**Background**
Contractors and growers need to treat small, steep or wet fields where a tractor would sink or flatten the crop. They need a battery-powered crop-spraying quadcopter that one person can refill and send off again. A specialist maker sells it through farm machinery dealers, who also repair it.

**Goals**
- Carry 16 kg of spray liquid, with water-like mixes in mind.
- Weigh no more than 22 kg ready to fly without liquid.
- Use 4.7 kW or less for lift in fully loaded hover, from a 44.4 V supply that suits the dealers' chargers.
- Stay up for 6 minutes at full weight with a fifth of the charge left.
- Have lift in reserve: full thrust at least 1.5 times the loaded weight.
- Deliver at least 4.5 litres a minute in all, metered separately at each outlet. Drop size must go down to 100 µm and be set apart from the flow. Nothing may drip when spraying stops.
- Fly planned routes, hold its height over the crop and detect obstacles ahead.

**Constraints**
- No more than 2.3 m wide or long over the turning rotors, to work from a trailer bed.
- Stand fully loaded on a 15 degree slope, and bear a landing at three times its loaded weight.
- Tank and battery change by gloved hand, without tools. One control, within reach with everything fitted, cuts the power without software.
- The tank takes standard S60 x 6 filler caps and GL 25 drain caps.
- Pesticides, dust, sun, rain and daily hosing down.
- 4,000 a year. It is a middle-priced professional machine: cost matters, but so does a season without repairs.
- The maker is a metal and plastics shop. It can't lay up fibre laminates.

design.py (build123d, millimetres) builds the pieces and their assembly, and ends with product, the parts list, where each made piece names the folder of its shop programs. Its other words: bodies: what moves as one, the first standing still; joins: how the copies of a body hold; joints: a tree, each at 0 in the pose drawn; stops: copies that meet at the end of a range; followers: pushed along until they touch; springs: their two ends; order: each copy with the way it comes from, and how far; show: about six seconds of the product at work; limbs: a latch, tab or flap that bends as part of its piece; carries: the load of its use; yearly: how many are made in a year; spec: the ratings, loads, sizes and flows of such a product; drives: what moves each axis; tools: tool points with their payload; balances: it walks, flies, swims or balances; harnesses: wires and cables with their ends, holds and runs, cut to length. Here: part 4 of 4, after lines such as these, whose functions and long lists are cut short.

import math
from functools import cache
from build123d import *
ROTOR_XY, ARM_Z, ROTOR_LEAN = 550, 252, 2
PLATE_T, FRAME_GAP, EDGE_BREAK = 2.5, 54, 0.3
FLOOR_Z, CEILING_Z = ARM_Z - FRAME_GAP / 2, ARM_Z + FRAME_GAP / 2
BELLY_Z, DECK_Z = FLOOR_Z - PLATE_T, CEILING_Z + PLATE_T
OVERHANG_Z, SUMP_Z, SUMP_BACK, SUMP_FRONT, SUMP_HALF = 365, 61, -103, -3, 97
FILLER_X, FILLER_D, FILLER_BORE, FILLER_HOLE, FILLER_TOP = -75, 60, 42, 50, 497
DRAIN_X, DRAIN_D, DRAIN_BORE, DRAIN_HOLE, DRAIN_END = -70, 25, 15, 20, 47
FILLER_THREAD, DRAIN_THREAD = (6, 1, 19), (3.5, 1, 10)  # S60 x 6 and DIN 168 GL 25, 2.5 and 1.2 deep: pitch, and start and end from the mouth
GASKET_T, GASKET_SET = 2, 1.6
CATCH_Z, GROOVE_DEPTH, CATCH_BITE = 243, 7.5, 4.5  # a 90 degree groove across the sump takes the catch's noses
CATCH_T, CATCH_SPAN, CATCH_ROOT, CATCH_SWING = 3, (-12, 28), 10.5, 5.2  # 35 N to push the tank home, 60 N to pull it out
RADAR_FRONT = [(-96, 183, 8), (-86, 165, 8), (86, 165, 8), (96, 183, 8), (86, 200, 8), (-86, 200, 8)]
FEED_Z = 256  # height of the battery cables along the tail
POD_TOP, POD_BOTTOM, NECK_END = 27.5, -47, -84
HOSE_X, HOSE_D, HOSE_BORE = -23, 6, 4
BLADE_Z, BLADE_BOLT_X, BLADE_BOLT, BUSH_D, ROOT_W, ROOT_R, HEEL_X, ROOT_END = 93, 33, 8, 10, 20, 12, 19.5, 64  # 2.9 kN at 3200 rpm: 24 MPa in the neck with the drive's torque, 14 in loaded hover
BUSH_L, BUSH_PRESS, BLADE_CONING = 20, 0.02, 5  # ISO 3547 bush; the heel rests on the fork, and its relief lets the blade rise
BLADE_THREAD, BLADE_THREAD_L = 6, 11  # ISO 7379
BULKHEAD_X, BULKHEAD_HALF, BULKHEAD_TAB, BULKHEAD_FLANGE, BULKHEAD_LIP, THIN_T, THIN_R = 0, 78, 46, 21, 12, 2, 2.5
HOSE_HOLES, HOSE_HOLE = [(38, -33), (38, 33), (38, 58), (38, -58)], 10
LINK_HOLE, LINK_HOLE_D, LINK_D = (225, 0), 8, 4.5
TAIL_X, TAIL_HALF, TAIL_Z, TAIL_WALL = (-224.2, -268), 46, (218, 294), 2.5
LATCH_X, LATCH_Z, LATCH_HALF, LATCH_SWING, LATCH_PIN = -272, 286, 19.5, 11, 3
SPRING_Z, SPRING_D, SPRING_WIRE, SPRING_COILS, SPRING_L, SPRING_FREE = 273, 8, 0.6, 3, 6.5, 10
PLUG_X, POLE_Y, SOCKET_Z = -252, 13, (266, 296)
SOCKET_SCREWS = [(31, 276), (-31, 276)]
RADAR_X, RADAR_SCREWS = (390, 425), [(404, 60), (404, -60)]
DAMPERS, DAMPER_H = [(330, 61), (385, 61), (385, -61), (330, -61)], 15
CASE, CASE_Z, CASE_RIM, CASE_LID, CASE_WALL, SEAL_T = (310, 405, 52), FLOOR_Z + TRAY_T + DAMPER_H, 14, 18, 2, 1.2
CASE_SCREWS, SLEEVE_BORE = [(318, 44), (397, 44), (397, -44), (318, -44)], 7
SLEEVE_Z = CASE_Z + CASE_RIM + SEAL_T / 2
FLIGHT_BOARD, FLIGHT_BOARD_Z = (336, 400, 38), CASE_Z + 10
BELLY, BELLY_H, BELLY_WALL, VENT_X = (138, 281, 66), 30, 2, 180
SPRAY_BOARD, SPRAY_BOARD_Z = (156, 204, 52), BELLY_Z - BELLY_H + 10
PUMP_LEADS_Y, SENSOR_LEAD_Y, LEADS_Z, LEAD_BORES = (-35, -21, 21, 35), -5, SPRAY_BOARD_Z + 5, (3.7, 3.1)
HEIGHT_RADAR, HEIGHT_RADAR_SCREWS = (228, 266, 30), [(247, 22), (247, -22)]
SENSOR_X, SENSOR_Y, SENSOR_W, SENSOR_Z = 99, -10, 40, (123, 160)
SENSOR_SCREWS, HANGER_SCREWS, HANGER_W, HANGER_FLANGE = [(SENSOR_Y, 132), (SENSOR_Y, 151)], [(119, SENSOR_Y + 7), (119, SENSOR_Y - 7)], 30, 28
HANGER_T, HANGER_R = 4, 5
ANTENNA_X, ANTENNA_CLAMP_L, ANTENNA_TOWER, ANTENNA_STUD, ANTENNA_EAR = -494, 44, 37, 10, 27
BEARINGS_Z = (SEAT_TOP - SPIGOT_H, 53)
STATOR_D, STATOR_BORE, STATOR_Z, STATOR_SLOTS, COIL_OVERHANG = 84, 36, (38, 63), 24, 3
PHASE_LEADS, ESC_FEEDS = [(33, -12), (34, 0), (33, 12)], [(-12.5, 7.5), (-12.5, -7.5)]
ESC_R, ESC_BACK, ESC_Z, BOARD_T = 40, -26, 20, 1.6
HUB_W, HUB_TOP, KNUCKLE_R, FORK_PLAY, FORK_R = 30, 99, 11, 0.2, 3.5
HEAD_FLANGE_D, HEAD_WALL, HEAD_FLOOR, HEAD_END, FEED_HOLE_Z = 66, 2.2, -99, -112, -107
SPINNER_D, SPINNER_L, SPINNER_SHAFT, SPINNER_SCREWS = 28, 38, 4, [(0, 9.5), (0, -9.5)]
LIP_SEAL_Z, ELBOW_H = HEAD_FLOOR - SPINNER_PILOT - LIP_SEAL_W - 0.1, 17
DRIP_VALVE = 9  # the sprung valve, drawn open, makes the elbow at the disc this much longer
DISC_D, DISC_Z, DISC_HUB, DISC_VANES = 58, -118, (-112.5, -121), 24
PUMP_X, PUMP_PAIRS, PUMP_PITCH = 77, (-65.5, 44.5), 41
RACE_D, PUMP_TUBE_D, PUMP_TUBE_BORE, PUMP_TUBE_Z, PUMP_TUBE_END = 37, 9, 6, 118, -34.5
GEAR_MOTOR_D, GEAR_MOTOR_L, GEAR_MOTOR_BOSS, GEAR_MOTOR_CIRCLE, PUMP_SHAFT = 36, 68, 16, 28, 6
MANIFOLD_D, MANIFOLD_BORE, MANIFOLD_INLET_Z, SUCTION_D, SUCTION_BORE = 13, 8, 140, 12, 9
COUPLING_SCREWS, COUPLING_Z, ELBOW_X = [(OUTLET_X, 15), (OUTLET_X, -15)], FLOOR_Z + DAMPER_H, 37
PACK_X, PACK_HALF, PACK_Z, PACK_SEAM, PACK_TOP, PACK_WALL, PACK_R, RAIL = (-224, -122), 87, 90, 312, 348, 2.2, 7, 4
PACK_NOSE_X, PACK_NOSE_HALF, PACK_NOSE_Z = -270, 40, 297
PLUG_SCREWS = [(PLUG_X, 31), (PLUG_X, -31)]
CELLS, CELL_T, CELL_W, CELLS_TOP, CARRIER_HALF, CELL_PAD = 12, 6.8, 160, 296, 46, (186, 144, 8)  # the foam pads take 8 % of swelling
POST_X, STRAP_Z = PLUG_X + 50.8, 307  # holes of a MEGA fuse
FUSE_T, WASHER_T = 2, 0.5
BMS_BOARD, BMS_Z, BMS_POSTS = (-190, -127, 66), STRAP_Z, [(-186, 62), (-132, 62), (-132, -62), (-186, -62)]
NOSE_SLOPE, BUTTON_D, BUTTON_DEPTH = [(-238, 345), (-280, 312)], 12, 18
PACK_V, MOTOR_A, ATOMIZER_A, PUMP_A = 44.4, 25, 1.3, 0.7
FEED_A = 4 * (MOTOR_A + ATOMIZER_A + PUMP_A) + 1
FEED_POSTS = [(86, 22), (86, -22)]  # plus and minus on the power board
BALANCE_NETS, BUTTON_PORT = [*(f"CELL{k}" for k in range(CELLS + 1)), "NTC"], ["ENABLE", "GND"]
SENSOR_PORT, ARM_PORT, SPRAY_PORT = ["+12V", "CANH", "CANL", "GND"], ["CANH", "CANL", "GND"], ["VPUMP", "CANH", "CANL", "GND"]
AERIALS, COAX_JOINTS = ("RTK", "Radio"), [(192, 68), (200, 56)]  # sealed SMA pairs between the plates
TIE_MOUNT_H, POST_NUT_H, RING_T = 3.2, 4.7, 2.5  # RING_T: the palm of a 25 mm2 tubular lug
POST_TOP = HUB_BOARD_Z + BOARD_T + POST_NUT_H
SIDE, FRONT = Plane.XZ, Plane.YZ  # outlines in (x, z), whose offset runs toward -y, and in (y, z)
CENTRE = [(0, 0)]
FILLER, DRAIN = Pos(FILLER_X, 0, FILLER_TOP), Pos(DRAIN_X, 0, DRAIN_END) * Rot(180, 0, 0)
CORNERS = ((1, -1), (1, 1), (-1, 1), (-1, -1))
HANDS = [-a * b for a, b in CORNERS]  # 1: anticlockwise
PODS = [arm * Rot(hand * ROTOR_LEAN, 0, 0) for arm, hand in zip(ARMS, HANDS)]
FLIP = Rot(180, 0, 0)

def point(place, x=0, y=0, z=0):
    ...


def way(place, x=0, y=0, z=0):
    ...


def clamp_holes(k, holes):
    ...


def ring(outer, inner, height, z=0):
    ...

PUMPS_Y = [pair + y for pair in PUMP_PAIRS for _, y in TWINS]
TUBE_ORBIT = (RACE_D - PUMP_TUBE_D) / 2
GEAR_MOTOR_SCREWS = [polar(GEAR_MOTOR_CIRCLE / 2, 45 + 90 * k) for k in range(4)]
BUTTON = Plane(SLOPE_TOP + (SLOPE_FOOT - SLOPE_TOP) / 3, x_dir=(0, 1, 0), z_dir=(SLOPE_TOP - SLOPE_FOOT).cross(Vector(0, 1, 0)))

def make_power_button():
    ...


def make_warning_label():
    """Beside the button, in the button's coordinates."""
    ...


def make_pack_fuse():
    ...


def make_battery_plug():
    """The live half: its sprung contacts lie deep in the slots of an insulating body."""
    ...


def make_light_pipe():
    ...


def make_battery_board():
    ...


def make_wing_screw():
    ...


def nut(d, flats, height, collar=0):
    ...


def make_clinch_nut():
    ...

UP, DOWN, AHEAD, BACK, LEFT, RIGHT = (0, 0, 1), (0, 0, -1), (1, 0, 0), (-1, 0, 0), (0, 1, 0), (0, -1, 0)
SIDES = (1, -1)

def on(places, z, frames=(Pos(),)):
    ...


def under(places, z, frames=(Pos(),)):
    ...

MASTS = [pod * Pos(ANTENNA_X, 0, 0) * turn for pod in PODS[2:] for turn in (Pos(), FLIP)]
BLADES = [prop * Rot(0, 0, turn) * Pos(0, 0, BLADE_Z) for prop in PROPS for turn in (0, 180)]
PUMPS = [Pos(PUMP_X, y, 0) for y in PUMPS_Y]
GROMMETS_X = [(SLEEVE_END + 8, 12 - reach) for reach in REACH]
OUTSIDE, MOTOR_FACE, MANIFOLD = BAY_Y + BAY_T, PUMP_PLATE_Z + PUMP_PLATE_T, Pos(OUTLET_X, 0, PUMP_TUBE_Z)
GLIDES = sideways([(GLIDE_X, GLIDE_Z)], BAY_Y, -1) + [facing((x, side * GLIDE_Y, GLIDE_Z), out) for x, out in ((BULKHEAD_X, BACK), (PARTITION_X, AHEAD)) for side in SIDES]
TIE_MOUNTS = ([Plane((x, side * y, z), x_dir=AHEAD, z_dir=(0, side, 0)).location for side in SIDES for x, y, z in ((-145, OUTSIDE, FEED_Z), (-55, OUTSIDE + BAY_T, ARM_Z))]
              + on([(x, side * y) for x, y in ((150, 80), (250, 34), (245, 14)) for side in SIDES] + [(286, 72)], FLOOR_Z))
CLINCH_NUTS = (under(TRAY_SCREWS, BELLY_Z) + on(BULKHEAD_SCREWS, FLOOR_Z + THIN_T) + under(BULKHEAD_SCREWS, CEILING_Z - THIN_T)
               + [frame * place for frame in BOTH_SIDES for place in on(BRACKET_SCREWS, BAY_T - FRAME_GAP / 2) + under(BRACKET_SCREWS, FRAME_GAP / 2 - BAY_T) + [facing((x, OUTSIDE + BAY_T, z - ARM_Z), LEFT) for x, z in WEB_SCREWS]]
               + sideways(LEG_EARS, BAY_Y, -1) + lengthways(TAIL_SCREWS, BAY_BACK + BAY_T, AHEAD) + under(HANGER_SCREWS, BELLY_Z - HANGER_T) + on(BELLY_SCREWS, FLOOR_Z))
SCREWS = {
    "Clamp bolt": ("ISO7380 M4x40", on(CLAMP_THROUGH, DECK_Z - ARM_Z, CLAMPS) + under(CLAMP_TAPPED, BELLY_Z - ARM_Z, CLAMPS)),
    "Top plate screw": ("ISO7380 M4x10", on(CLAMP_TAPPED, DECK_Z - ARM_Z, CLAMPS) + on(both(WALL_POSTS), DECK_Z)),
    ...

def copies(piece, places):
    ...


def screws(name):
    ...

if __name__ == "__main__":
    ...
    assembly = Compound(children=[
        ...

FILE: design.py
        Pos(0, POLE_Y, STRAP_Z) * make_pack_fuse(),  # Pack fuse-1
        make_battery_plug(),  # Battery plug-1
        Pos(0, 0, BMS_Z) * make_battery_board(),  # Battery board-1
        make_light_pipe(),  # Light pipe-1
        BUTTON.location * make_power_button(),  # Power button-1
        BUTTON.location * make_warning_label(),  # Warning label-1
        BUTTON.location * Pos(0, 0, -PACK_WALL) * FLIP * nut(BUTTON_D, 14, 3),  # Button nut-1
        *copies(make_clinch_nut(), CLINCH_NUTS),  # Clinch nut
        *copies(ring(7, 3.2, WASHER_T), under(SPINNER_SCREWS, HEAD_FLOOR - HEAD_WALL, PODS) + under(CASE_SCREWS, CASE_Z)),  # Sealing washer
        *screws("Clamp bolt"),  # Clamp bolt
        *screws("Top plate screw"),  # Top plate screw
        *screws("Bottom plate screw"),  # Bottom plate screw
        *screws("Frame screw"),  # Frame screw
        *screws("Locating screw"),  # Locating screw
        *copies(make_wing_screw(), on(clamp_holes(0, CENTRE) + clamp_holes(1, CENTRE), DECK_Z)),  # Wing screw
        *screws("Front leg screw"),  # Front leg screw
        *screws("Bracket screw"),  # Bracket screw
        *screws("Partition screw"),  # Partition screw
        *screws("Rear leg screw"),  # Rear leg screw
        *screws("Leg boss screw"),  # Leg boss screw
        *screws("Tail screw"),  # Tail screw
        *screws("Socket screw"),  # Socket screw
        *screws("Terminal screw"),  # Terminal screw
        *screws("Feed post"),  # Feed post
        *screws("Shoe screw"),  # Shoe screw
        *screws("Saddle screw"),  # Saddle screw
        *screws("Canopy screw"),  # Canopy screw
        *screws("Tray screw"),  # Tray screw
        *screws("Damper screw"),  # Damper screw
        *screws("Case screw"),  # Case screw
        *screws("Flight board screw"),  # Flight board screw
        *screws("Spray board screw"),  # Spray board screw
        *screws("Power board screw"),  # Power board screw
        *screws("Battery board screw"),  # Battery board screw
        *screws("Front radar screw"),  # Front radar screw
        *screws("Height radar screw"),  # Height radar screw
        *screws("Belly screw"),  # Belly screw
        *screws("Hanger screw"),  # Hanger screw
        *screws("Sensor screw"),  # Sensor screw
        *screws("Coupling screw"),  # Coupling screw
        *screws("Catch screw"),  # Catch screw
        *screws("Pump hanger screw"),  # Pump hanger screw
        *screws("Pump shell screw"),  # Pump shell screw
        *screws("Pump nose screw"),  # Pump nose screw
        *screws("Pump plate screw"),  # Pump plate screw
        *screws("Pump motor screw"),  # Pump motor screw
        *screws("Motor screw"),  # Motor screw
        *screws("Motor board screw"),  # Motor board screw
        *screws("Pinch screw"),  # Pinch screw
        *screws("Pod screw"),  # Pod screw
        *screws("Bumper screw"),  # Bumper screw
        *screws("Head screw"),  # Head screw
        *screws("Atomizer screw"),  # Atomizer screw
        *screws("Hub screw"),  # Hub screw
        *screws("Blade bolt"),  # Blade bolt
        *screws("Antenna screw"),  # Antenna screw
        *screws("Plug screw"),  # Plug screw
        *screws("Strap screw"),  # Strap screw
        *screws("Handle screw"),  # Handle screw
    ])


# Wiring. Rails:
#   44.4 V: from the battery by its 300 A fuse to the power board, and from there by an 80 A fuse to each
#       motor board, whose three half bridges drive the lift motor, with one fuse for its own supply and another for the atomizer; by a 5 A fuse to the spray board and its four pump outlets.
#   12 V, 3 A: power board, for flight computer and front radar. 12 V, 1 A: on each motor board for its gate drivers, on the spray board for the two downward sensors.
#   5 V and 3.3 V: made on each board. One CAN bus joins all boards and sensors; four coaxial leads bring the antennas to the flight board.
#   All boards are dipped in lacquer; the flight computer's cable sleeve, the feed posts with their lugs and the soldered wire ends are sealed with silicone
#   Stop: each motor board stops when its command times out, and the battery's button, pressed in, opens the main switch without any software.


def one(name, k=0):
    return f"{name}-{k + 1}"


def socket(board, number, k=0, **words):
    return {"board": one(f"{board} board", k), "ref": f"J{number}", **words}


def end(copy, by, at, out, **words):
    return {"on": copy, "by": by, "at": list(at), "out": list(out), **words}


def cores(nets, a, b, size, amps):
    """Pin to pin; supply and ground carry the amps."""
    colour = lambda net: "black" if net == "GND" else "red" if net[0] in "+V" else "yellow" if net[-1] == "H" or "PWM" in net else "green"
    return [[net, f"{a}.{pin}", f"{b}.{pin}", f"{size} silicone {colour(net)}", amps if colour(net) in ("red", "black") else 0.05] for pin, net in enumerate(nets, 1)]


def tie(k, d):
    return {"tie": one("Tie mount", k), "at": point(TIE_MOUNTS[k], z=TIE_MOUNT_H + d / 2 + 0.2), "along": list(AHEAD)}

def belly_wall(y):
    return {"by": "Belly seal-1", "at": [BELLY[0] + BELLY_WALL / 2, y, LEADS_Z], "along": list(AHEAD), "after": "@belly"}


def lead(name, after, a, b, way_points, nets, size, amps, cover="sleeve", **holds):
    return {"name": name, "after": after, "ends": {"a": a, "b": b}, "holds": holds, "runs": [{"via": ["a", *way_points, "b"], "cover": cover}], "wires": cores(nets, "a", "b", size, amps)}


def battery_feed(k, net, colour):
    side = SIDES[k]
    led = lambda *points: [[x, side * y, z] for x, y, z in points]
    harness = {"name": f"Battery feed {colour}", "after": "Power board-1",
               "ends": {"pole": end("Battery socket-1", "ring M5", (PLUG_X - 2, side * POLE_Y, FEED_Z), (0, side, 0), row=list(AHEAD), after="Battery socket-1", mm2=25),  # tubular lugs 25 mm2 M5
                        "post": end(one("Post nut", k), "ring M5", (*FEED_POSTS[k], POST_TOP), (-0.8, 0.6 * side, 0), row=list(UP), mm2=25)},
               "holds": {"bay": tie(2 * k, 10), "bracket": tie(2 * k + 1, 10)},
               "runs": [{"via": ["pole", 182, *led((-253, 60, FEED_Z), (-248, 98, FEED_Z), (-220, 110, FEED_Z), (-190, 109, FEED_Z)), "bay", 94, *led((-112, 115, ARM_Z)), "bracket"], "cover": "braid"},
                        ["bracket", 175, *led((-10, 113, ARM_Z), (40, 81, 246), (60, 45, 242)), "post"]],
               "wires": [[net, "pole.1", "post.1", f"25 mm2 silicone {colour}", FEED_A]]}
    if not k:
        harness["ends"] |= {"data": end("Battery socket-1", "lead", (PLUG_X + 8, 0, SOCKET_Z[0]), DOWN), "hub": socket("Power", 14)}
        harness["runs"] += [{"via": ["data", 210, [-243, 20, FEED_Z], [-242, 95, FEED_Z], [-225, 106, FEED_Z + 4], "bay"], "cover": "sleeve"},
                            {"via": ["bracket", 200, [0, 104, 258], [48, 66, 256], [56, 20, 244], "hub"], "cover": "twisted"}]
        harness["wires"] += cores(ARM_PORT[:2], "data", "hub", "AWG26", 0)
    return harness


def coax_joint(k, i, out, mate):
    x, y = COAX_JOINTS[i]
    return {"by": "SMA", "at": [x, CORNERS[k][1] * y, FLOOR_Z + 5], "out": list(out), "mates": mate, "keyed": "by coloured sleeves"}


def arm_harness(k):
    pod, side, pump, fitted_at = PODS[k], CORNERS[k][1], (k + 1) % 4, f"@arm {k + 1}"
    led = lambda *points: [[x, side * y, z] for x, y, z in points]
    boom, feed, bus, riser, hose_length = (495, 95, 130, 90, 245) if k < 2 else (690, 90, 95, 95, 180)
    hose_way = led((62, 33, 260), (150, 24, 262), (200, 51, 257)) if k < 2 else led((60, 56, 266), (92, 58, 266), (104, 80, 260), (92, 100, 254))
    harness = {"name": f"Arm {k + 1}", "after": f"@boom {k + 1}",
               "ends": {"feed": socket("Power", k + 3, after=fitted_at, fitted_in_place=True), "bus": socket("Power", k + 7, after=fitted_at, keyed="by length"),
                        "pump": end(one("Hose elbow", pump), "fitting", (ELBOW_X, PUMPS_Y[pump] + TUBE_ORBIT, PUMP_TUBE_Z + ELBOW_H), UP, after=fitted_at),
                        "plus": socket("Motor", 1, k, out=way(pod, z=-1)), "minus": socket("Motor", 2, k, out=way(pod, z=-1)), "can": socket("Motor", 3, k),
                        "head": end(one("Valve elbow", k), "fitting", point(pod, HOSE_X, 0, FEED_HOLE_Z + ELBOW_H + DRIP_VALVE), way(pod, z=1), after=one("Pod bumper", k))},
               "holds": {name: {"by": one("Arm grommet", 2 * k + i), "at": point(pod, x), "along": way(pod, 1)} for i, (name, x) in enumerate(zip(("tip", "root"), GROMMETS_X[k]))},
               "runs": [{"via": ["root", boom, "tip"], "cover": "braid"}, ["feed", feed, "root"],
                        {"via": ["bus", bus, *(led((166, 14, 256), (200, 46, 250)) if k < 2 else led((100, 80, 242))), "root"], "cover": "twisted"},
                        ["pump", riser, "floor", hose_length, *hose_way, "root"],
                        ["tip", 71, point(pod, -30, -6, 1), "plus"], ["tip", 71, point(pod, -30, 6, 1), "minus"], {"via": ["tip", 63, point(pod, -32, 0, 4), "can"], "cover": "twisted"},
                        ["tip", 125 - DRIP_VALVE, point(pod, -30, 0, -10), point(pod, HOSE_X, 0, POD_BOTTOM), "head"]],
               "wires": [[f"ARM{k + 1}>VBAT", "feed.2", "plus.1", "6 mm2 silicone red", MOTOR_A + ATOMIZER_A], ["GND", "feed.1", "minus.1", "6 mm2 silicone black", MOTOR_A + ATOMIZER_A], *cores(ARM_PORT, "bus", "can", "AWG26", 0.05)],
               "cables": [{"kind": f"PU hose {HOSE_D}x{HOSE_BORE} black", "d": HOSE_D, "from": "pump", "to": "head"}]}
    harness["holds"]["floor"] = {"by": one("Hose grommet", k), "at": [*HOSE_HOLES[k], BELLY_Z + PLATE_T / 2], "along": list(UP)}
    if k > 1:
        harness["holds"]["middle"] = tie(k + 2, 2.4)
        harness["runs"].append({"via": ["root", 105, *led((105, 96, 244)), "middle"], "cover": "sleeve"})
        for i, kind in enumerate(AERIALS):
            mast, plug = MASTS[2 * (k - 2) + i], f"{kind} plug"
            harness["ends"] |= {kind: end(one(f"{kind} antenna", k - 2), "lead", point(mast, z=ANTENNA_TOWER - 9), way(mast, z=-1)),
                                plug: coax_joint(k, i, BACK, f"Aerial leads {k + 1}.{kind}") | {"after": fitted_at, "fitted_in_place": True}}
            harness["runs"] += [[kind, 270, point(mast, z=18), point(mast, -7, 0, 12), point(mast, -25, 0, 11), "root"], ["middle", (32, 50)[i], plug]]
            harness["cables"].append({"kind": "coax", "d": 1.37, "from": kind, "to": plug})
    return harness


def aerial_leads(k):
    """Two pigtails that stay sealed in the flight computer when a rear arm is unplugged."""
    side = CORNERS[k][1]
    harness = {"name": f"Aerial leads {k + 1}", "after": "@nose", "ends": {}, "holds": {"front": tie(k + 4, 2.4)}, "runs": [], "cables": []}
    for i, kind in enumerate(AERIALS):
        plug, z = f"{kind} plug", SLEEVE_Z + 2 * i - 1
        harness["ends"] |= {kind: coax_joint(k, i, AHEAD, f"Arm {k + 1}.{plug}"), plug: socket("Flight", 2 * k - 2 + i, exit=[-0.3, -0.95 * side, 0], keyed="by length")}
        harness["runs"].append([kind, (60, 45)[i], "front", (135, 155)[i], [CASE[0] - 12, 2 * side, z], [CASE[0] + 12, 2 * side, z], [342, 7 * side, FLIGHT_BOARD_Z + 10], plug])
        harness["cables"].append({"kind": "coax", "d": 1.37, "from": kind, "to": plug})
    return harness


def pod_leads(k):
    pod = PODS[k]
    phases = [{"name": f"Motor {k + 1} phase {phase}", "after": one("Motor board", k), "runs": [["coil", STATOR_Z[0] - COIL_OVERHANG - ESC_Z, "bridge"]],
               "ends": {"coil": end(one("Stator", k), "lead", point(pod, x, y, STATOR_Z[0] - COIL_OVERHANG), way(pod, z=-1)), "bridge": socket("Motor", i, k, out=way(pod, z=1))},
               "wires": [[f"PHASE_{phase}", "coil.1", "bridge.1", "4 mm2 silicone black", 1.3 * MOTOR_A]]} for i, (phase, (x, y)) in enumerate(zip("UVW", PHASE_LEADS), 5)]
    return [*phases, lead(f"Atomizer {k + 1}", one("Pod top", k), end(one("Atomizer motor", k), "lead", point(pod, z=HEAD_FLOOR + SPINNER_L), way(pod, z=1)), socket("Motor", 4, k),
                          [120, point(pod, 18, 10, -32), point(pod, 18, -12, -14)], ["VDISC", "DISC_PWM", "GND"], "AWG24", ATOMIZER_A, "twisted")]


HARNESSES = [
    battery_feed(0, "VBAT", "red"), battery_feed(1, "GND", "black"), *(arm_harness(k) for k in range(4)), *(aerial_leads(k) for k in (2, 3)), *(harness for k in range(4) for harness in pod_leads(k)),
    *(lead(f"Pump {k + 1}", f"@pumps {k // 2 + 1}", end(one("Pump motor", k), "lead", (PUMP_X + 6, y, MOTOR_FACE + GEAR_MOTOR_L), UP), socket("Spray", k + 1, keyed="by length", fitted_in_place=True),
           [(100, 80, 72, 84)[k], [PUMP_X + 22, y, BELLY_Z - 7], "wall", 14], [f"VP{k + 1}", f"PWM{k + 1}", f"HALL{k + 1}", "GND"], "AWG24", PUMP_A, wall=belly_wall(PUMP_LEADS_Y[k])) for k, y in enumerate(PUMPS_Y)),
    lead("Optical sensor", "@optical sensor", end("Optical sensor-1", "lead", (SENSOR_X + 14, SENSOR_Y, SENSOR_Z[1]), UP), socket("Spray", 6, fitted_in_place=True), [62, "wall", 15], SENSOR_PORT, "AWG26", 0.1,
         wall=belly_wall(SENSOR_LEAD_Y)),
    lead("Height radar", "Height radar-1", end("Height radar-1", "lead", (HEIGHT_RADAR[0], 22, SPRAY_BOARD_Z + 2), BACK), socket("Spray", 7), [23], SENSOR_PORT, "AWG26", 0.2, "twisted"),
    lead("Spray link", "Spray board-1", socket("Spray", 5), socket("Power", 13, after="Power board-1", fitted_in_place=True), [30, "floor", 108, [205, 0, 258], [165, 0, 262]], SPRAY_PORT, "AWG22", 4 * PUMP_A,
         floor={"by": "Link grommet-1", "at": [*LINK_HOLE, BELLY_Z + PLATE_T / 2], "along": list(UP), "after": "@belly"}),
    lead("Flight link", "@nose", socket("Power", 11, keyed="by length"), socket("Flight", 1), [115, [160, -12, 254], [200, -14, 240], "tie", 103, [CASE[0] - 12, 0, SLEEVE_Z], [CASE[0] + 12, 0, SLEEVE_Z]],
         SENSOR_PORT, "AWG26", 0.3, "twisted", tie=tie(9, 2.7)),
    lead("Front radar", "Front radar-1", socket("Power", 12, keyed="by length"), end("Front radar-1", "lead", (RADAR_X[0] - 12, 0, 177), BACK),
         [115, [160, 12, 254], [200, 14, 240], "tie", 80, "edge", 150, [305, 78, 226], [335, 45, 190]], SENSOR_PORT, "AWG26", 0.4, tie=tie(8, 3.4), edge=tie(10, 3.4)),
    lead("Balance lead", "Battery board-1", end("Cell stack-1", "lead", (-212, 40, CELLS_TOP), UP, row=list(RIGHT), pitch=2), socket("Battery", 1), [30], BALANCE_NETS, "AWG26", 0.1, "bonded"),
    lead("Battery data", "Battery board-1", end("Battery plug-1", "lead", (PLUG_X + 10, -28, STRAP_Z - 4), AHEAD), socket("Battery", 2), [60, [-218, -32, 302], [-205, -42, 306]], ARM_PORT[:2], "AWG26", 0, "twisted"),
    lead("Power button", "Battery board-1", end("Power button-1", "lead", point(BUTTON.location, z=-BUTTON_DEPTH), way(BUTTON.location, z=-1)), socket("Battery", 3),
         [125, [-230, -10, 315], [-216, -34, 315], [-214, -64, 314], [-204, -66, 312]], BUTTON_PORT, "AWG26", 0.05, "twisted"),
]


# The product

BLACK, GREY, RED, WHITE, RUBBER, ANODISED = "#26282b plastic", "#3a3d42 plastic", "#ee1038 plastic", "#f4f4f0 plastic", "black rubber", "#222428 anodised"
NYLON, ALLOY, EXTRUSION, SHEET, EPDM = "PA6-GF30", "aluminium 6061-T6", "aluminium 6063-T6", "aluminium 5052-H32", "rubber EPDM"
MADE = {
    "Bottom plate": (ALLOY, ANODISED), "Top plate": (ALLOY, ANODISED), "Hatch cover": (EPDM, RUBBER), "Deck seal": ("rubber FKM", RUBBER), "Arm clamp": (EXTRUSION, ANODISED), "Side wall": (EXTRUSION, ANODISED),
    "Bulkhead": (SHEET, ANODISED), "Tail bracket": (SHEET, ANODISED), "Bay side left": (SHEET, ANODISED), "Bay side right": (SHEET, ANODISED), "Sensor hanger": (SHEET, ANODISED),
    "Bay partition": (NYLON, BLACK), "Tail housing": ("PA6-GF30 V0", BLACK), "Battery latch": ("acetal (POM)", GREY), "Latch spring": ("stainless steel 304", "stainless steel"),
    "Front leg left": (NYLON, BLACK), "Front leg right": (NYLON, BLACK), "Rear leg left": (NYLON, BLACK), "Rear leg right": (NYLON, BLACK),
    "Skid bar": (ALLOY, ANODISED), "Skid sole": (NYLON, BLACK),
    "Canopy": ("ASA", RED), "Saddle": (NYLON, GREY), "Nose tray": (NYLON, BLACK), "Belly cover": ("ASA", BLACK), "Belly seal": (EPDM, RUBBER),
    "Computer base": ("PC-ABS", GREY), "Computer lid": ("PC-ABS", GREY), "Computer seal": (EPDM, RUBBER),
    "Flight board": ("FR4", "green"), "Power board": ("FR4", "green"), "Spray board": ("FR4", "green"), "Motor board": ("FR4", "green"), "Battery board": ("FR4", "green"),
    "Front arm": (ALLOY, "#2e3136 anodised"), "Rear arm": (ALLOY, "#2e3136 anodised"), "Arm grommet": (EPDM, RUBBER), "Root boot": (EPDM, RUBBER), "Antenna clamp": (NYLON, BLACK),
    "Motor seat": (ALLOY, "aluminium"), "Seat cap": (EXTRUSION, "aluminium"), "Pod top": ("ASA", RED), "Pod bottom": ("ASA", RED), "Pod bumper": (EPDM, RUBBER), "Lead seal": (EPDM, RUBBER),
    "Motor base": (ALLOY, "#d81c40 anodised"), "Motor bell": (ALLOY, "#d81c40 anodised"), "Motor shaft": ("stainless steel 420", "stainless steel"), "Bearing spacer": (ALLOY, "aluminium"),
    "Propeller hub": ("aluminium 7075-T6", "#c23850 anodised"),
    "Blade ccw": (NYLON, "#2b323c plastic"), "Blade cw": (NYLON, "#2b323c plastic"),
    "Atomizer housing": ("PP-GF30", GREY), "Spray disc": ("acetal (POM)", BLACK),
    "Pump cover": (NYLON, BLACK), "Pump plate": (SHEET, ANODISED), "Pump shell": (NYLON, BLACK), "Pump rotor": ("acetal (POM)", WHITE), "Pump roller": ("acetal (POM)", WHITE),
    "Manifold": ("PP", BLACK), "Manifold plug": ("PP", BLACK),
    "Tank": ("HDPE", WHITE), "Tank catch": ("acetal (POM)", BLACK), "Filler gasket": ("rubber FKM", RUBBER), "Drain gasket": ("rubber FKM", RUBBER),
    "Battery case": ("PC-ABS V0", "#dfe2e4 plastic"), "Battery lid": ("PC-ABS V0", "#dfe2e4 plastic"), "Battery handle": (NYLON, "#566066 plastic"), "Battery corner": (EPDM, RUBBER), "Cell pad": ("foam", GREY),
}


def thread(d, start, end, pitch=None, male=False):
    return {"male": male, "d": d, "pitch": pitch or {3: 0.5, 4: 0.7, 5: 0.8, 6: 1}[d], "from": list(start), "to": list(end)}


def tapped(places, d, start, end, plane=Plane.XY):
    return [thread(d, plane.from_local_coords((*place, start)), plane.from_local_coords((*place, end))) for place in places]


def bought(name, material, finish, grams, **words):
    return {"bought": name, "material": material, "finish": finish, "grams": grams, **words}


LIFT_MOTOR = "frameless brushless outrunner motor set 8425, 24 slots 28 poles, 85 KV, 44.4 V, 1360 W, 3000 W peak"
SPINNER = "sealed brushless atomizer motor 28 mm with driver, 44.4 V 60 W, 16000 rpm"
PUMP_MOTOR = "brushless planetary gear motor 36 mm, 10:1, with driver and Hall feedback, 44.4 V 30 W, 700 rpm, 0.4 N m"  # 1.9 ml a turn: 5.3 l/min from four
STUD = [thread(ANTENNA_STUD, (0, 0, 0), (0, 0, -9), 0.75, True)]
POLES = [(PLUG_X, POLE_Y), (PLUG_X, -POLE_Y)]
PIECES = {name: {"folder": name.lower().replace(" ", "_"), "material": material, "finish": finish} for name, (material, finish) in MADE.items()}
CAPS = (("Filler", FILLER, FILLER_D, FILLER_THREAD), ("Drain", DRAIN, DRAIN_D, DRAIN_THREAD))
for (name, _, d, (pitch, start, stop)), (size, kind, neck_g, cap_g) in zip(CAPS, (("S60 x 6 (DIN 61)", "canister cap with a 6 mm vent hole", 36, 24), ("GL 25 (DIN 168)", "screw cap", 5, 4))):
    PIECES[f"{name} neck"] = bought(f"spin-weld tank neck, thread {size}", "HDPE", WHITE, neck_g, threads=[thread(d, (0, 0, -start), (0, 0, -stop), pitch, True)])
    PIECES[f"{name} cap"] = bought(f"{kind}, thread {size}", "PP", WHITE, cap_g, threads=[thread(d, (0, 0, -GASKET_SET - start), (0, 0, -GASKET_SET - stop), pitch)])
PIECES |= {name: {"bought": size, "material": "stainless steel", "finish": "stainless steel"} for name, (size, _) in SCREWS.items()}
PIECES |= {
    "Blade bolt": bought("shoulder screw ISO 7379, shoulder 8 x 30, thread M6, 12.9, zinc flake", "alloy steel", "zinc steel", 19,
                         threads=[thread(BLADE_THREAD, (0, 0, -HUB_W), (0, 0, -HUB_W - BLADE_THREAD_L), male=True)]),
    "Feed post": {"bought": SCREWS["Feed post"][0], "material": "brass", "finish": "brass"}, "Post nut": {"bought": "ISO4032 M5", "material": "brass", "finish": "brass"},
    "Lug nut": {"bought": "ISO7040 M5"}, "Catch nut": {"bought": "ISO10511 M3", "material": "stainless steel"}, "Sealing washer": {"bought": "NYLON M3"},
    "Latch pin": bought("grooved pin ISO 8741 3 x 50, its grooves in one ear", "stainless steel", "stainless steel", 2.8),
    "Clinch nut": {"bought": "CLINCH M4"}, "Standoff": {"bought": "STANDOFF M3x10"}, "Roller pin": {"bought": "ISO2338 3x20"},
    "Antenna nut": {"bought": "ISO4035 M10x0.75"}, "Blade nut": {"bought": "ISO7040 M6"}, "Disc nut": {"bought": "ISO10511 M3", "material": "stainless steel"},
    "Bearing outer ring": {"bought": "BEARING 6001"}, "Bearing inner ring": {"bought": "BEARING 6001"},
    "Shaft ring": bought("springless rotary lip seal G 4 x 8 x 2, FKM, to 10 m/s", "rubber FKM", RUBBER, 0.18), "Tank pad": {"bought": "FOOT 20x3"},
    "Wave washer": bought("wave spring washer 12.2 x 17 x 0.2, for 12 mm shaft, free height 1.6, 25 N at 0.8", "spring steel", "bright steel", 0.2, flexible=True),
    "Circlip": bought("shaft circlip DIN 471 12 x 1, groove 11.5 x 1.1", "spring steel", "blackened spring steel", 0.5, flexible=True),
    "Blade bush": bought("wrapped composite bush ISO 3547 8 x 10 x 20, bronze back, PTFE lining", "bronze", "bronze", 4.4),
    "Stator": bought(LIFT_MOTOR, "electrical steel and copper", "copper", 625),
    "Magnet ring": bought(LIFT_MOTOR, "steel and NdFeB", "nickel", 170),
    "Atomizer motor": bought(SPINNER, "steel", "black paint", 70, threads=tapped(SPINNER_SCREWS, 3, HEAD_FLOOR, HEAD_FLOOR + 5)),
    "Atomizer shaft": bought(SPINNER, "stainless steel", "stainless steel", 5, threads=[thread(3, (0, 0, DISC_HUB[1] + 0.5), (0, 0, DISC_HUB[1] - 5), male=True)]),
    "Pump motor": bought(PUMP_MOTOR, "steel", "steel", 210, threads=tapped(GEAR_MOTOR_SCREWS, 3, 0, 7)),
    "Pump shaft": bought(PUMP_MOTOR, "stainless steel", "stainless steel", 8),
    "Pump tube": bought("peristaltic pump tube 6 x 9, chemical-resistant", "silicone", "#e9e2c8 plastic", 5, tube=PUMP_TUBE_D, flexible=True),
    "Suction hose": bought("silicone hose 9 x 12", "silicone", "#e9e9e4 plastic", 6, tube=SUCTION_D, flexible=True),
    "Dip hose": bought("silicone hose 9 x 12, 350 long", "silicone", "#e9e9e4 plastic", 20, tube=SUCTION_D, flexible=True),
    "Tube clip": bought("stepless hose clip 9 mm", "stainless steel", "stainless steel", 0.7),
    "Hose clip": bought("stepless hose clip 12 mm", "stainless steel", "stainless steel", 1),
    "Hose elbow": bought("push-in elbow for 6 mm tube, stainless collet, FKM seal, 6 mm barb, 10 bar", "PP", BLACK, 2),
    "Valve elbow": bought("push-in elbow with sprung check valve opening at 0.2 bar, for 6 mm tube, stainless collet and spring, FKM seals, 6 mm barb, 10 bar", "PP", BLACK, 3),
    "Coupling insert": bought("self-closing coupling insert, 6 mm bore, FKM seal, weld flange", "HDPE", WHITE, 8),
    "Coupling socket": bought("self-closing coupling socket, 6 mm bore, flange mount, barb for 9 mm hose", "PP", BLACK, 18),
    "Inlet filter": bought("basket strainer with brim for a 42 mm neck, 30 mesh", "stainless steel", "stainless steel", 14),
    "Outlet filter": bought("suction strainer for 12 mm hose, 80 mesh", "stainless steel", "stainless steel", 4),
    "Vent valve": bought("snap-in tank vent valve for a 6 mm hole", "rubber FKM", "#c9c9c4 plastic", 0.5, flexible=True),
    "Hose grommet": bought("rubber grommet for a 10 mm hole, 10 x 6, 2.5 mm panel", "rubber", RUBBER, 0.5, flexible=True),
    "Link grommet": bought("rubber grommet for an 8 mm hole, 8 x 4.5, 2.5 mm panel", "rubber", RUBBER, 0.45, flexible=True),
    "Vent membrane": bought("pressure vent 14 mm, 7 mm open, IP67: a membrane on a self-adhesive polyester ring", "PET", WHITE, 0.05),
    "Coax grommet": bought("rubber grommet for a 6 mm hole, 6 x 4, 1.5 mm panel", "rubber", RUBBER, 0.23, flexible=True),
    "Tank glide": bought("self-adhesive glide 20 x 2, PTFE face on rubber", "rubber", "#6d7278 plastic", 0.8),
    "Tie mount": bought("self-adhesive cable tie mount 12.5 x 12.5", "PA6", BLACK, 0.3),
    "Damper": bought("rubber buffer mount 10 x 15 M3, two tapped holes", "rubber", RUBBER, 3, threads=tapped(CENTRE, 3, 0, 4.6) + tapped(CENTRE, 3, DAMPER_H, DAMPER_H - 4.6)),
    "Thermal pad": bought("self-adhesive insulating thermal gap pad 18.6 x 27.4 x 1.25, 6 W/mK", "silicone", "#8fa6c4 plastic", 2),
    "Cell stack": bought("lithium-polymer cell stack 12S, 44.4 V 18 Ah 800 Wh, 15 C, with insulating tab carrier and posts, balance lead and thermistor", "lithium pouch cells", "aluminium", 4950,
                         threads=tapped([(POST_X, y) for _, y in POLES], 6, STRAP_Z, STRAP_Z - 9) + tapped(BMS_POSTS, 3, BMS_Z, BMS_Z - 6)),
    "Pack fuse": bought("MEGA bolt-down fuse 300 A 70 V, M6 holes", "copper", "tin", 12),
    "Battery plug": bought("finger-safe battery plug, female, 2 poles 60 V 250 A (400 A for 30 s), 2 signal contacts", "PA6-GF30 V0 and copper", BLACK, 75,
                           threads=tapped(POLES, 6, STRAP_Z, STRAP_Z - 9) + tapped(PLUG_SCREWS, 3, PACK_NOSE_Z + PACK_WALL, PACK_NOSE_Z + PACK_WALL + 5)),
    "Battery socket": bought("shrouded battery socket with blades, 2 poles 60 V 250 A (400 A for 30 s), 2 signal contacts", "PA6-GF30 V0 and copper", BLACK, 85,
                             threads=tapped([(y, FEED_Z) for _, y in POLES], 5, PLUG_X - 2, PLUG_X - 11, FRONT) + tapped(SOCKET_SCREWS, 4, TAIL_X[1] + TAIL_WALL, TAIL_X[1] + TAIL_WALL + 8, FRONT)),
    "Light pipe": bought("light pipe bar 4 x 30 for four LEDs", "PC", "clear", 6),
    "Power button": bought("sealed panel push button 12 mm, latching, flush, IP67, with leads", "stainless steel", "stainless steel", 8, threads=[thread(BUTTON_D, (0, 0, 0), (0, 0, -12), 0.75, True)]),
    "Button nut": bought("panel nut M12 x 0.75, 14 across flats", "brass", "nickel", 1.4, threads=[thread(BUTTON_D, (0, 0, 0), (0, 0, 3), 0.75)]),
    "Warning label": bought("self-adhesive laminated label 24 x 16, printed: stop rotors by radio first", "PET", "#f2c400 plastic", 0.1),
    "Wing screw": bought("wing screw DIN 316 M5 x 12, with locking patch", "stainless steel", "blackened steel", 8, threads=[thread(5, (0, 0, 0), (0, 0, -12), male=True)]),
    "RTK antenna": bought("helical GNSS antenna L1/L2, M10 stud, 50 ohm lead", "ASA", BLACK, 45, threads=STUD),
    "Radio antenna": bought("915 MHz helical antenna, M10 stud, 50 ohm lead", "ASA", BLACK, 20, threads=STUD),
    "Front radar": bought("obstacle radar bar 24 GHz, CAN, 12 V 5 W, IP67", "ASA", BLACK, 190, threads=tapped(RADAR_SCREWS, 3, RADAR_FRONT[-1][1], RADAR_FRONT[-1][1] - 6)),
    "Height radar": bought("radar altimeter 24 GHz, CAN, 12 V 2 W, IP67", "ASA", GREY, 45, threads=tapped(HEIGHT_RADAR_SCREWS, 3, BELLY_Z - BELLY_H + BELLY_WALL, BELLY_Z - BELLY_H + BELLY_WALL + 6)),
    "Optical sensor": bought("optical flow positioning sensor, CAN, 12 V 1 W, IP67", "ASA", BLACK, 35, threads=tapped(SENSOR_SCREWS, 3, SENSOR_X + HANGER_T, SENSOR_X + HANGER_T + 6, FRONT)),
}


def share(name, k=0, count=1):
    """The copies of a piece that belong to arm or pump k, which has count of them."""
    return [f"{name}-{k * count + i + 1}" for i in range(count)]


def tube(k):
    return one("Front arm" if k < 2 else "Rear arm", k % 2)


def blades(k):
    return share("Blade ccw" if HANDS[k] > 0 else "Blade cw", k // 2, 2)


def put(names, direction=None, travel=60, **words):
    return {"put": [names] if isinstance(names, str) else names, **({"from": list(direction), "travel": travel} if direction else {}), **words}


def fitted(name, places, which, travel):
    """One step for each direction from which these copies come."""
    steps = {}
    for i in which:
        steps.setdefault(tuple(round(v, 5) + 0.0 for v in way(places[i], z=1)), []).append(one(name, i))
    return [put(names, direction, travel) for direction, names in steps.items()]


def driven(name, k=0, count=None):
    size, places = SCREWS[name]
    count = count or len(places)
    return fitted(name, places, range(k * count, (k + 1) * count), float(size.split("x")[1]) + 2)


def clinched(host):
    return fitted("Clinch nut", CLINCH_NUTS, CLINCHED[host], 6)


def group(name, steps, direction, travel):
    return [{"group": name, "steps": steps}, put("@" + name, direction, travel)]


CLINCHED = {"Bottom plate-1": (0, 1, 2, 29, 30, 31, 32), "Bulkhead-1": range(3, 7), "Tail bracket-1": range(7, 13), "Tail bracket-2": range(13, 19), "Bay side left-1": (19, 20, 23, 24), "Bay side right-1": (21, 22, 25, 26),
            "Sensor hanger-1": (27, 28)}


def arm_steps(k):
    up, down, out, back = way(PODS[k], z=1), way(PODS[k], z=-1), way(PODS[k], 1), way(PODS[k], -1)
    bearing = lambda i: put([one("Bearing outer ring", 2 * k + i), one("Bearing inner ring", 2 * k + i)], down, 50)
    bell = [put(one("Motor bell", k)), put(one("Magnet ring", k), down, 40), put(one("Motor shaft", k), up, 70), put(one("Wave washer", k), down, 50)]
    motor = [put(one("Motor base", k)), bearing(1), put(one("Bearing spacer", k), down, 40), bearing(0), put(one("Stator", k), up, 40), *group(f"bell {k + 1}", bell, up, 60), put(one("Circlip", k), down, 10)]
    boom = [put(tube(k)), put(one("Arm grommet", 2 * k), out, 60), put(one("Arm grommet", 2 * k + 1), back, 30)]
    if k > 1:
        boom.append(put(one("Root boot", k - 2), back, 170))
        for i, (kind, outward, inward) in enumerate((("RTK antenna", up, down), ("Radio antenna", down, up)), 2 * (k - 2)):
            boom.append(put(one("Coax grommet", i), outward, 10))
            boom += group(f"mast {i + 1}", [put(one("Antenna clamp", i)), put(one(kind, k - 2), outward, 20), put(one("Antenna nut", i), inward, 40)], outward, 40)
        boom += driven("Antenna screw", k - 2, 2)
    head = [put(one("Atomizer housing", k)), put(one("Shaft ring", k), up, 70), put([one("Atomizer motor", k), one("Atomizer shaft", k)], up, 90),
            put(share("Sealing washer", k, 2), down, 15), *driven("Atomizer screw", k, 2),
            put(one("Valve elbow", k), back, 20), put(one("Pod bottom", k), up, 30), *driven("Head screw", k, 3), put(one("Spray disc", k), down, 20), put(one("Disc nut", k), down, 10)]
    return [put(one("Motor seat", k)), *group(f"motor {k + 1}", motor, up, 30), *driven("Motor screw", k, 4),
            put(one("Lead seal", k), down, 30), put(one("Thermal pad", k), down, 30), *group(f"boom {k + 1}", boom, down, 40), put(one("Seat cap", k), down, 30), *driven("Pinch screw", k, 4),
            put(one("Motor board", k), down, 45), *driven("Motor board screw", k, 4), put(one("Pod top", k), up, 100),  # the supply wires are soldered while the board hangs under the seat
            *group(f"head {k + 1}", head, down, 60), *driven("Pod screw", k, 4), put(one("Pod bumper", k), out, 80), *driven("Bumper screw", k, 2)]


def propeller_steps(k):
    steps = [put(one("Propeller hub", k))]
    for i, blade in enumerate(blades(k), 2 * k):
        steps += group(f"blade {i + 1}", [put(blade), put(one("Blade bush", i), way(BLADES[i], y=1), 20)], way(BLADES[i], 1), 30)
        steps += [*driven("Blade bolt", i, 1), put(one("Blade nut", i), way(BLADES[i], y=-1), 12)]
    return [*group(f"propeller {k + 1}", steps, way(PODS[k], z=1), 40), *driven("Hub screw", k, 4)]


def pump_steps(pair):
    steps = [put(one("Pump plate", pair))]
    for k in (2 * pair, 2 * pair + 1):
        rotor = [put(one("Pump rotor", k)), put(share("Roller pin", k, 3), DOWN, 30), put(share("Pump roller", k, 3), DOWN, 30), put(one("Pump rotor", k + 4), DOWN, 30)]
        steps += [put([one("Pump motor", k), one("Pump shaft", k)], UP, 40), *driven("Pump motor screw", k, 4), *group(f"pump rotor {k + 1}", rotor, DOWN, 30),
                  put(one("Pump tube", k), in_place="wound")]  # bent round the rollers by hand
    steps += [put(one("Pump cover", pair), UP, 90), *driven("Pump plate screw", pair, 2), put(one("Pump shell", pair), DOWN, 40), *driven("Pump shell screw", pair, 2), *driven("Pump nose screw", pair, 1),
              put(share("Tube clip", pair, 4), BACK, 15), put(share("Hose elbow", pair, 2), BACK, 20)]  # clips go on open, and are pinched once the barbs are in
    return [{"group": f"pumps {pair + 1}", "steps": steps}, put(f"@pumps {pair + 1}", path=[[15, 0, 0], [0, 0, -120]]), *driven("Pump hanger screw", pair, 2)]


def with_nuts(host, direction):
    return group(host.lower(), [put(host), *clinched(host)], direction, 60)


TAIL_STEPS = [put("Bay partition-1"), *with_nuts("Bay side left-1", LEFT), *with_nuts("Bay side right-1", RIGHT), *with_nuts("Tail bracket-1", LEFT), *with_nuts("Tail bracket-2", RIGHT),
              *driven("Partition screw"), *driven("Bracket screw"),
              *group("tail housing", [put("Tail housing-1"), put("Battery socket-1", AHEAD, 60), *driven("Socket screw"), *driven("Terminal screw")], BACK, 30), *driven("Tail screw")]
BULKHEAD_STEPS = [put("Bulkhead-1"), *clinched("Bulkhead-1"), put("Tank catch-1", AHEAD, 40), *driven("Catch screw"), put(share("Catch nut", 0, 2), AHEAD, 10)]
NOSE_STEPS = [put("Nose tray-1"), put(share("Damper", 0, 4), UP, 20), *driven("Damper screw", 0, 4), put("Computer base-1", UP, 30), *driven("Damper screw", 1, 4),
              put("Vent membrane-1", UP, 30), put("Flight board-1", UP, 30), *driven("Flight board screw"), put("Computer seal-1", UP, 30)]
BELLY_STEPS = [put("Belly cover-1"), put("Spray board-1", UP, 40), *driven("Spray board screw"), put("Height radar-1", UP, 40), *driven("Height radar screw"), put("Belly seal-1", UP, 30)]
LID_STEPS = [put("Battery lid-1"), put("Battery handle-1", UP, 20), *driven("Handle screw"), put("Light pipe-1", UP, 50),
             put("Power button-1", way(BUTTON.location, z=1), 25), put("Button nut-1", way(BUTTON.location, z=-1), 20),
             put("Warning label-1", way(BUTTON.location, z=1), 10)]
BATTERY_STEPS = [put("Battery case-1"), put(["Vent membrane-2", "Vent membrane-3"], DOWN, 10),
                 *group("cells", [put("Cell stack-1"), put("Cell pad-1", AHEAD, 20), put("Cell pad-2", BACK, 20)], UP, 240), put("Battery plug-1", UP, 50), *driven("Plug screw"),
                 put("Pack fuse-1", UP, 20), put("Battery board-1", UP, 30), *driven("Strap screw"), *driven("Battery board screw"), *group("battery lid", LID_STEPS, UP, 40),
                 put(share("Battery corner", 0, 4), DOWN, 40), put(share("Battery corner", 1, 4), UP, 40)]
TANK_STEPS = [put("Tank-1"), put("Filler neck-1", UP, 10), put("Drain neck-1", DOWN, 10),
              put("Dip hose-1", in_place="threaded"), put("Hose clip-3", DOWN, 30), put("Coupling insert-1", DOWN, 30),  # the hose's end is drawn out to be clipped
              put("Outlet filter-1", DOWN, 50), put("Inlet filter-1", UP, 80),
              {"group": "drain cap", "steps": [put("Drain cap-1"), put("Drain gasket-1", UP, 20)]},
              {"group": "filler cap", "steps": [put("Filler cap-1"), put("Filler gasket-1", DOWN, 40), put("Vent valve-1", UP, 10)]},
              *(put(f"@{name.lower()} cap", way(mouth, z=1), 4 * pitch, lead=pitch, at=point(mouth)) for name, mouth, _, (pitch, *_) in CAPS)]
ORDER = [
    put("Bottom plate-1"), *clinched("Bottom plate-1"), put(share("Standoff", 0, 4), DOWN, 15), put([*share("Hose grommet", 0, 4), "Link grommet-1"], UP, 10),
    put([*share("Arm clamp", 1, 4), *share("Side wall", 0, 2)], UP, 60), *group("bulkhead", BULKHEAD_STEPS, UP, 60), *group("tail", TAIL_STEPS, UP, 120), *driven("Bottom plate screw"), *driven("Frame screw", 0, 6),
    put(share("Damper", 2, 2), UP, 20), *driven("Damper screw", 4, 2), put("Coupling socket-1", UP, 90), *driven("Coupling screw"),
    put("Suction hose-1", DOWN, 40), put("Hose clip-2", DOWN, 100), put("Hose clip-1", DOWN, 20),
    *group("manifold", [put("Manifold-1"), put("Manifold plug-1", RIGHT, 10), put("Manifold plug-2", LEFT, 10)], DOWN, 30), *pump_steps(0), *pump_steps(1),
    *group("optical sensor", [put("Sensor hanger-1"), *clinched("Sensor hanger-1"), put("Optical sensor-1", AHEAD, 20), *driven("Sensor screw")], DOWN, 130), *driven("Hanger screw"),
    *group("belly", BELLY_STEPS, DOWN, 40), *driven("Belly screw"),
    put(["Front leg left-1", "Front leg right-1"], DOWN, 40), *driven("Front leg screw"), *fitted("Tie mount", TIE_MOUNTS, range(len(TIE_MOUNTS)), 60),
    *group("power board", [put("Power board-1"), *driven("Feed post"), put(share("Post nut", 0, 2), UP, 20)], UP, 60), *driven("Power board screw"), put(share("Lug nut", 0, 2), UP, 15),
    put("Rear leg left-1", LEFT, 70), put("Rear leg right-1", RIGHT, 70), *driven("Rear leg screw"), *driven("Leg boss screw"),
    put(share("Skid bar", 0, 2), DOWN, 20), put(share("Skid sole", 0, 4), DOWN, 20), *driven("Shoe screw"),
    *group("nose", NOSE_STEPS, UP, 70), *driven("Tray screw"),
    *(step for k in range(4) for step in group(f"arm {k + 1}", arm_steps(k), UP, 80)),
    put("Computer lid-1", UP, 30), put(share("Sealing washer", 2, 4), DOWN, 25), *driven("Case screw"), put("Front radar-1", DOWN, 30), *driven("Front radar screw"),
    put(share("Arm clamp", 0, 4), UP, 40), put("Top plate-1", UP, 120), *driven("Top plate screw"), *driven("Frame screw", 1, 6), *driven("Locating screw"), put(share("Wing screw", 0, 2), UP, 14), *driven("Clamp bolt"),
    put(["Hatch cover-1", "Deck seal-1"], UP, 10), *fitted("Tank glide", GLIDES, range(len(GLIDES)), 10), put(share("Tank pad", 0, 4), UP, 10), put("Saddle-1", UP, 60), *driven("Saddle screw"), put("Canopy-1", AHEAD, 280), *driven("Canopy screw"),
    *(step for k in range(4) for step in propeller_steps(k)),
    *group("battery", BATTERY_STEPS, UP, 290), put("Latch spring-1", BACK, 20), put("Battery latch-1", BACK, 30), put("Latch pin-1", LEFT, 60), *group("tank", TANK_STEPS, UP, 320),
]

JOINS = [[one("Clinch nut", i), host, "press"] for host, nuts in CLINCHED.items() for i in nuts]
JOINS += [[name, "Bottom plate-1", "press"] for name in share("Standoff", 0, 4)] + [[name, "Top plate-1", "glue"] for name in share("Tank pad", 0, 4)]
JOINS += [[one("Battery corner", i), "Battery case-1" if i < 4 else "Battery lid-1", "glue"] for i in range(8)]
JOINS += [[one("Tie mount", i), host, "glue"] for i, host in enumerate(["Bay side left-1", "Tail bracket-1", "Bay side right-1", "Tail bracket-2", *["Bottom plate-1"] * 7])]
JOINS += [[one("Tank glide", i), one(host), "glue"] for i, host in enumerate(["Bay side left", "Bay side right", *["Bulkhead"] * 2, *["Bay partition"] * 2])]
JOINS += [[one("Vent membrane", i), one(host), "glue"] for i, host in enumerate(["Computer base", "Battery case", "Battery case"])] + [[name, "Cell stack-1", "glue"] for name in share("Cell pad", 0, 2)]
JOINS += [["Latch pin-1", "Tail housing-1", "press"], ["Hatch cover-1", "Top plate-1", "snap"], ["Deck seal-1", "Top plate-1", "glue"], ["Belly seal-1", "Belly cover-1", "glue"], ["Hose clip-3", "Dip hose-1", "clamp"],
          ["Cell stack-1", "Battery case-1", "glue"], ["Battery lid-1", "Battery case-1", "glue"], ["Light pipe-1", "Battery lid-1", "glue"], ["Warning label-1", "Battery lid-1", "glue"],  # the battery is sealed, and changed whole
          ["Coupling insert-1", "Tank-1", "weld"], ["Dip hose-1", "Coupling insert-1", "press"], ["Outlet filter-1", "Dip hose-1", "press"], ["Inlet filter-1", "Filler neck-1", "rests"],
          ["Filler neck-1", "Tank-1", "weld"], ["Drain neck-1", "Tank-1", "weld"],
          ["Suction hose-1", "Manifold-1", "press"], ["Suction hose-1", "Coupling socket-1", "press"]]
for k in range(2):
    JOINS += [[one("Manifold plug", k), "Manifold-1", "weld"], [one("Hose clip", k), "Suction hose-1", "clamp"], [one("Root boot", k), tube(k + 2), "glue"]]
    JOINS += [[name, tube(k + 2), "clamp"] for name in share("Antenna clamp", k, 2)]
BODIES = {"frame": ["Bottom plate-1"]}
JOINTS, DRIVES = [], []
STOPS = [{"joint": "tank lift", "at": 0, "between": ["Tank-1", "Tank pad-1"]}, {"joint": "battery lift", "at": 0, "between": ["Battery case-1", "Tail housing-1"]},
         *({"joint": "latch", "at": at, "between": ["Battery latch-1", "Tail housing-1"]} for at in (0, LATCH_SWING))]

for k in range(4):
    rotor, disc, pump = (f"{name} {k + 1}" for name in ("rotor", "disc", "pump"))
    JOINS += [[one("Arm clamp", k), tube(k), "clamp"], [one("Arm clamp", k + 4), tube(k), "clamp"], [one("Motor seat", k), tube(k), "clamp"], [one("Seat cap", k), tube(k), "clamp"],
              [one("Stator", k), one("Motor base", k), "glue"], [one("Magnet ring", k), one("Motor bell", k), "glue"], [one("Motor shaft", k), one("Motor bell", k), "press"],
              [one("Valve elbow", k), one("Atomizer housing", k), "snap"], [one("Hose elbow", k), one("Pump tube", k), "press"], ["Manifold-1", one("Pump tube", k), "press"],
              [one("Pump rotor", k), one("Pump shaft", k), "press"], [one("Pump rotor", k + 4), one("Pump shaft", k), "press"]]
    JOINS += [[name, tube(k), "press"] for name in share("Arm grommet", k, 2)] + [[name, one("Pump tube", k), "clamp"] for name in share("Tube clip", k, 2)]
    JOINS += [[name, one("Motor base", k), "press"] for name in share("Bearing outer ring", k, 2)] + [[bush, blade, "press"] for bush, blade in zip(share("Blade bush", k, 2), blades(k))]
    JOINS += [[name, one("Motor shaft", k), "glue"] for name in share("Bearing inner ring", k, 2)]  # a removable retaining compound, which cures under the wave washer's preload
    JOINS += [[one("Thermal pad", k), one("Motor seat", k), "glue"], [one("Lead seal", k), one("Motor seat", k), "press"], [one("Shaft ring", k), one("Atomizer housing", k), "press"]]
    JOINS += [[name, one("Pump rotor", k + half), "press"] for name in share("Roller pin", k, 3) for half in (0, 4)]
    BODIES[rotor] = [*(one(name, k) for name in ("Motor bell", "Magnet ring", "Motor shaft", "Wave washer", "Circlip", "Propeller hub")), *share("Hub screw", k, 4),
                     *(copy for name in ("Bearing inner ring", "Blade bolt", "Blade nut") for copy in share(name, k, 2))]
    BODIES[disc] = [one(name, k) for name in ("Atomizer shaft", "Spray disc", "Disc nut")]
    BODIES[pump] = [one("Pump shaft", k), one("Pump rotor", k), one("Pump rotor", k + 4), *share("Pump roller", k, 3), *share("Roller pin", k, 3)]  # the rollers also spin on their pins
    JOINTS += [{"name": rotor, "type": "hinge", "on": "frame", "moves": rotor, "at": point(PODS[k], z=BEARINGS_Z[1]), "axis": way(PODS[k], z=1)},
               {"name": disc, "type": "hinge", "on": "frame", "moves": disc, "at": point(PODS[k], z=HEAD_FLOOR), "axis": way(PODS[k], z=1)},
               {"name": pump, "type": "hinge", "on": "frame", "moves": pump, "at": point(PUMPS[k], z=MOTOR_FACE), "axis": list(UP)}]
    DRIVES += [{"joint": rotor, "by": [one("Stator", k), one("Magnet ring", k)], "rated": 4.5, "peak": 8, "speed": 3200 * 6},
               {"joint": disc, "by": [one("Atomizer motor", k), one("Atomizer shaft", k)], "rated": 0.03, "peak": 0.05, "speed": 16000 * 6},
               {"joint": pump, "by": [one("Pump motor", k), one("Pump shaft", k)], "rated": 0.4, "peak": 0.8, "speed": 700 * 6}]
    for i, blade in enumerate(blades(k), 2 * k):
        name = f"blade {i + 1}"
        BODIES[name] = [blade, one("Blade bush", i)]
        JOINTS.append({"name": name, "type": "hinge", "on": rotor, "moves": name, "at": point(BLADES[i], BLADE_BOLT_X), "axis": way(BLADES[i], y=-1), "range": [0, BLADE_CONING]})
        STOPS += [{"joint": name, "at": at, "between": [blade, one("Propeller hub", k)]} for at in (0, BLADE_CONING)]
BODIES["tank"] = [one(name) for name in ("Tank", "Filler neck", "Drain neck", "Coupling insert", "Dip hose", "Outlet filter", "Inlet filter")] + ["Hose clip-3"]
BODIES["filler cap"], BODIES["drain cap"] = ["Filler cap-1", "Filler gasket-1", "Vent valve-1"], ["Drain cap-1", "Drain gasket-1"]
BODIES["battery"] = [copy for name, count in (("Battery case", 1), ("Battery lid", 1), ("Battery handle", 1), ("Battery corner", 8), ("Cell stack", 1), ("Cell pad", 2), ("Pack fuse", 1), ("Battery plug", 1), ("Battery board", 1),
                                              ("Light pipe", 1), ("Power button", 1), ("Button nut", 1), ("Warning label", 1), ("Plug screw", 2), ("Strap screw", 4), ("Handle screw", 2), ("Battery board screw", 4))
                     for copy in share(name, 0, count)] + ["Vent membrane-2", "Vent membrane-3"]
BODIES["latch"] = ["Battery latch-1"]
JOINTS += [{"name": "latch", "type": "hinge", "on": "frame", "moves": "latch", "at": [LATCH_X, 0, LATCH_Z], "axis": list(RIGHT), "range": [0, LATCH_SWING]},
           {"name": "tank lift", "type": "slide", "on": "frame", "moves": "tank", "at": [(SUMP_BACK + SUMP_FRONT) / 2, 0, ARM_Z], "axis": list(UP), "range": [0, 280], "comes_out": True,
            "holds_by": ["Tank catch-1", "Tank-1"]},
           {"name": "battery lift", "type": "slide", "on": "frame", "moves": "battery", "at": [sum(PACK_X) / 2, 0, ARM_Z], "axis": list(UP), "range": [0, 280], "comes_out": True,
            "holds_by": "hand", "after": {"tank lift": 280, "latch": LATCH_SWING}}]  # let go, it drops onto its rests, where the latch keeps it
JOINTS += [{"name": f"{name.lower()} cap", "type": "screw", "on": "tank", "moves": f"{name.lower()} cap", "at": point(mouth), "axis": way(mouth, z=1), "pitch": pitch, "range": [0, 1440],  # off its thread after three turns, then lifted
            "comes_out": True, "holds_by": [f"{name} gasket-1", f"{name} neck-1"]} for name, mouth, _, (pitch, *_) in CAPS]

LIMBS = [{"name": f"catch {name}", "of": "Tank catch-1", "box": [[-20, min(side * CATCH_ROOT, side * BULKHEAD_HALF), CATCH_SPAN[0] - 1], [20, max(side * CATCH_ROOT, side * BULKHEAD_HALF), CATCH_SPAN[1] + 1]],
          "at": [BULKHEAD_X + THIN_T + CATCH_T / 2, side * CATCH_ROOT, CATCH_Z], "axis": [0, 0, -side], "range": [0, CATCH_SWING]} for name, side in (("left", 1), ("right", -1))]


def running(rotors, spray):
    """Turns of the rotors, each its own way, and of the pumps and discs."""
    return {f"{name} {k + 1}": 360 * turns for k in range(4) for name, turns in (("rotor", HANDS[k] * rotors), ("disc", 4 * spray), ("pump", spray))}


product = {
    "name": "Crop-spraying quadcopter",
    "yearly": 4000,
    "pieces": PIECES,
    "bodies": BODIES,
    "joins": JOINS,
    "joints": JOINTS,
    "drives": DRIVES,
    "stops": STOPS,
    "limbs": LIMBS,
    "followers": [{"joint": limb["name"], "between": [limb["name"], "Tank-1"], "toward": -1} for limb in LIMBS],
    "springs": [{"copy": "Latch spring-1", "from": ["frame", [TAIL_X[1], 0, SPRING_Z]], "to": ["latch", [TAIL_X[1] - SPRING_L, 0, SPRING_Z]]}],
    "tools": [{"on": "Tank-1", "at": [0, 0, 310], "payload_kg": 16}],
    "carries": [{"on": ["Tank-1"], "newtons": 160}],
    "balances": True,
    "harnesses": HARNESSES,
    "order": ORDER,
    "show": [{"move": running(2, 0), "seconds": 1.5}, {"move": running(10, 3), "seconds": 3.5, "steady": True}, {"move": running(11, 3), "seconds": 1}],
    "spec": {"grams": 22000,
             "volts": PACK_V, "watts": 4700, "loads": [{"on": "Motor seat-3", "newtons": 165, "way": list(UP)}],  # a rotor's thrust at 3200 rpm
             "flows": [{"of": "water", "bar": 0.5, "in": [DRAIN_X, 0, SUMP_Z + 24], "out": point(PODS[0], HOSE_X + 12, 0, FEED_HOLE_Z), "bore": 2}]},
}
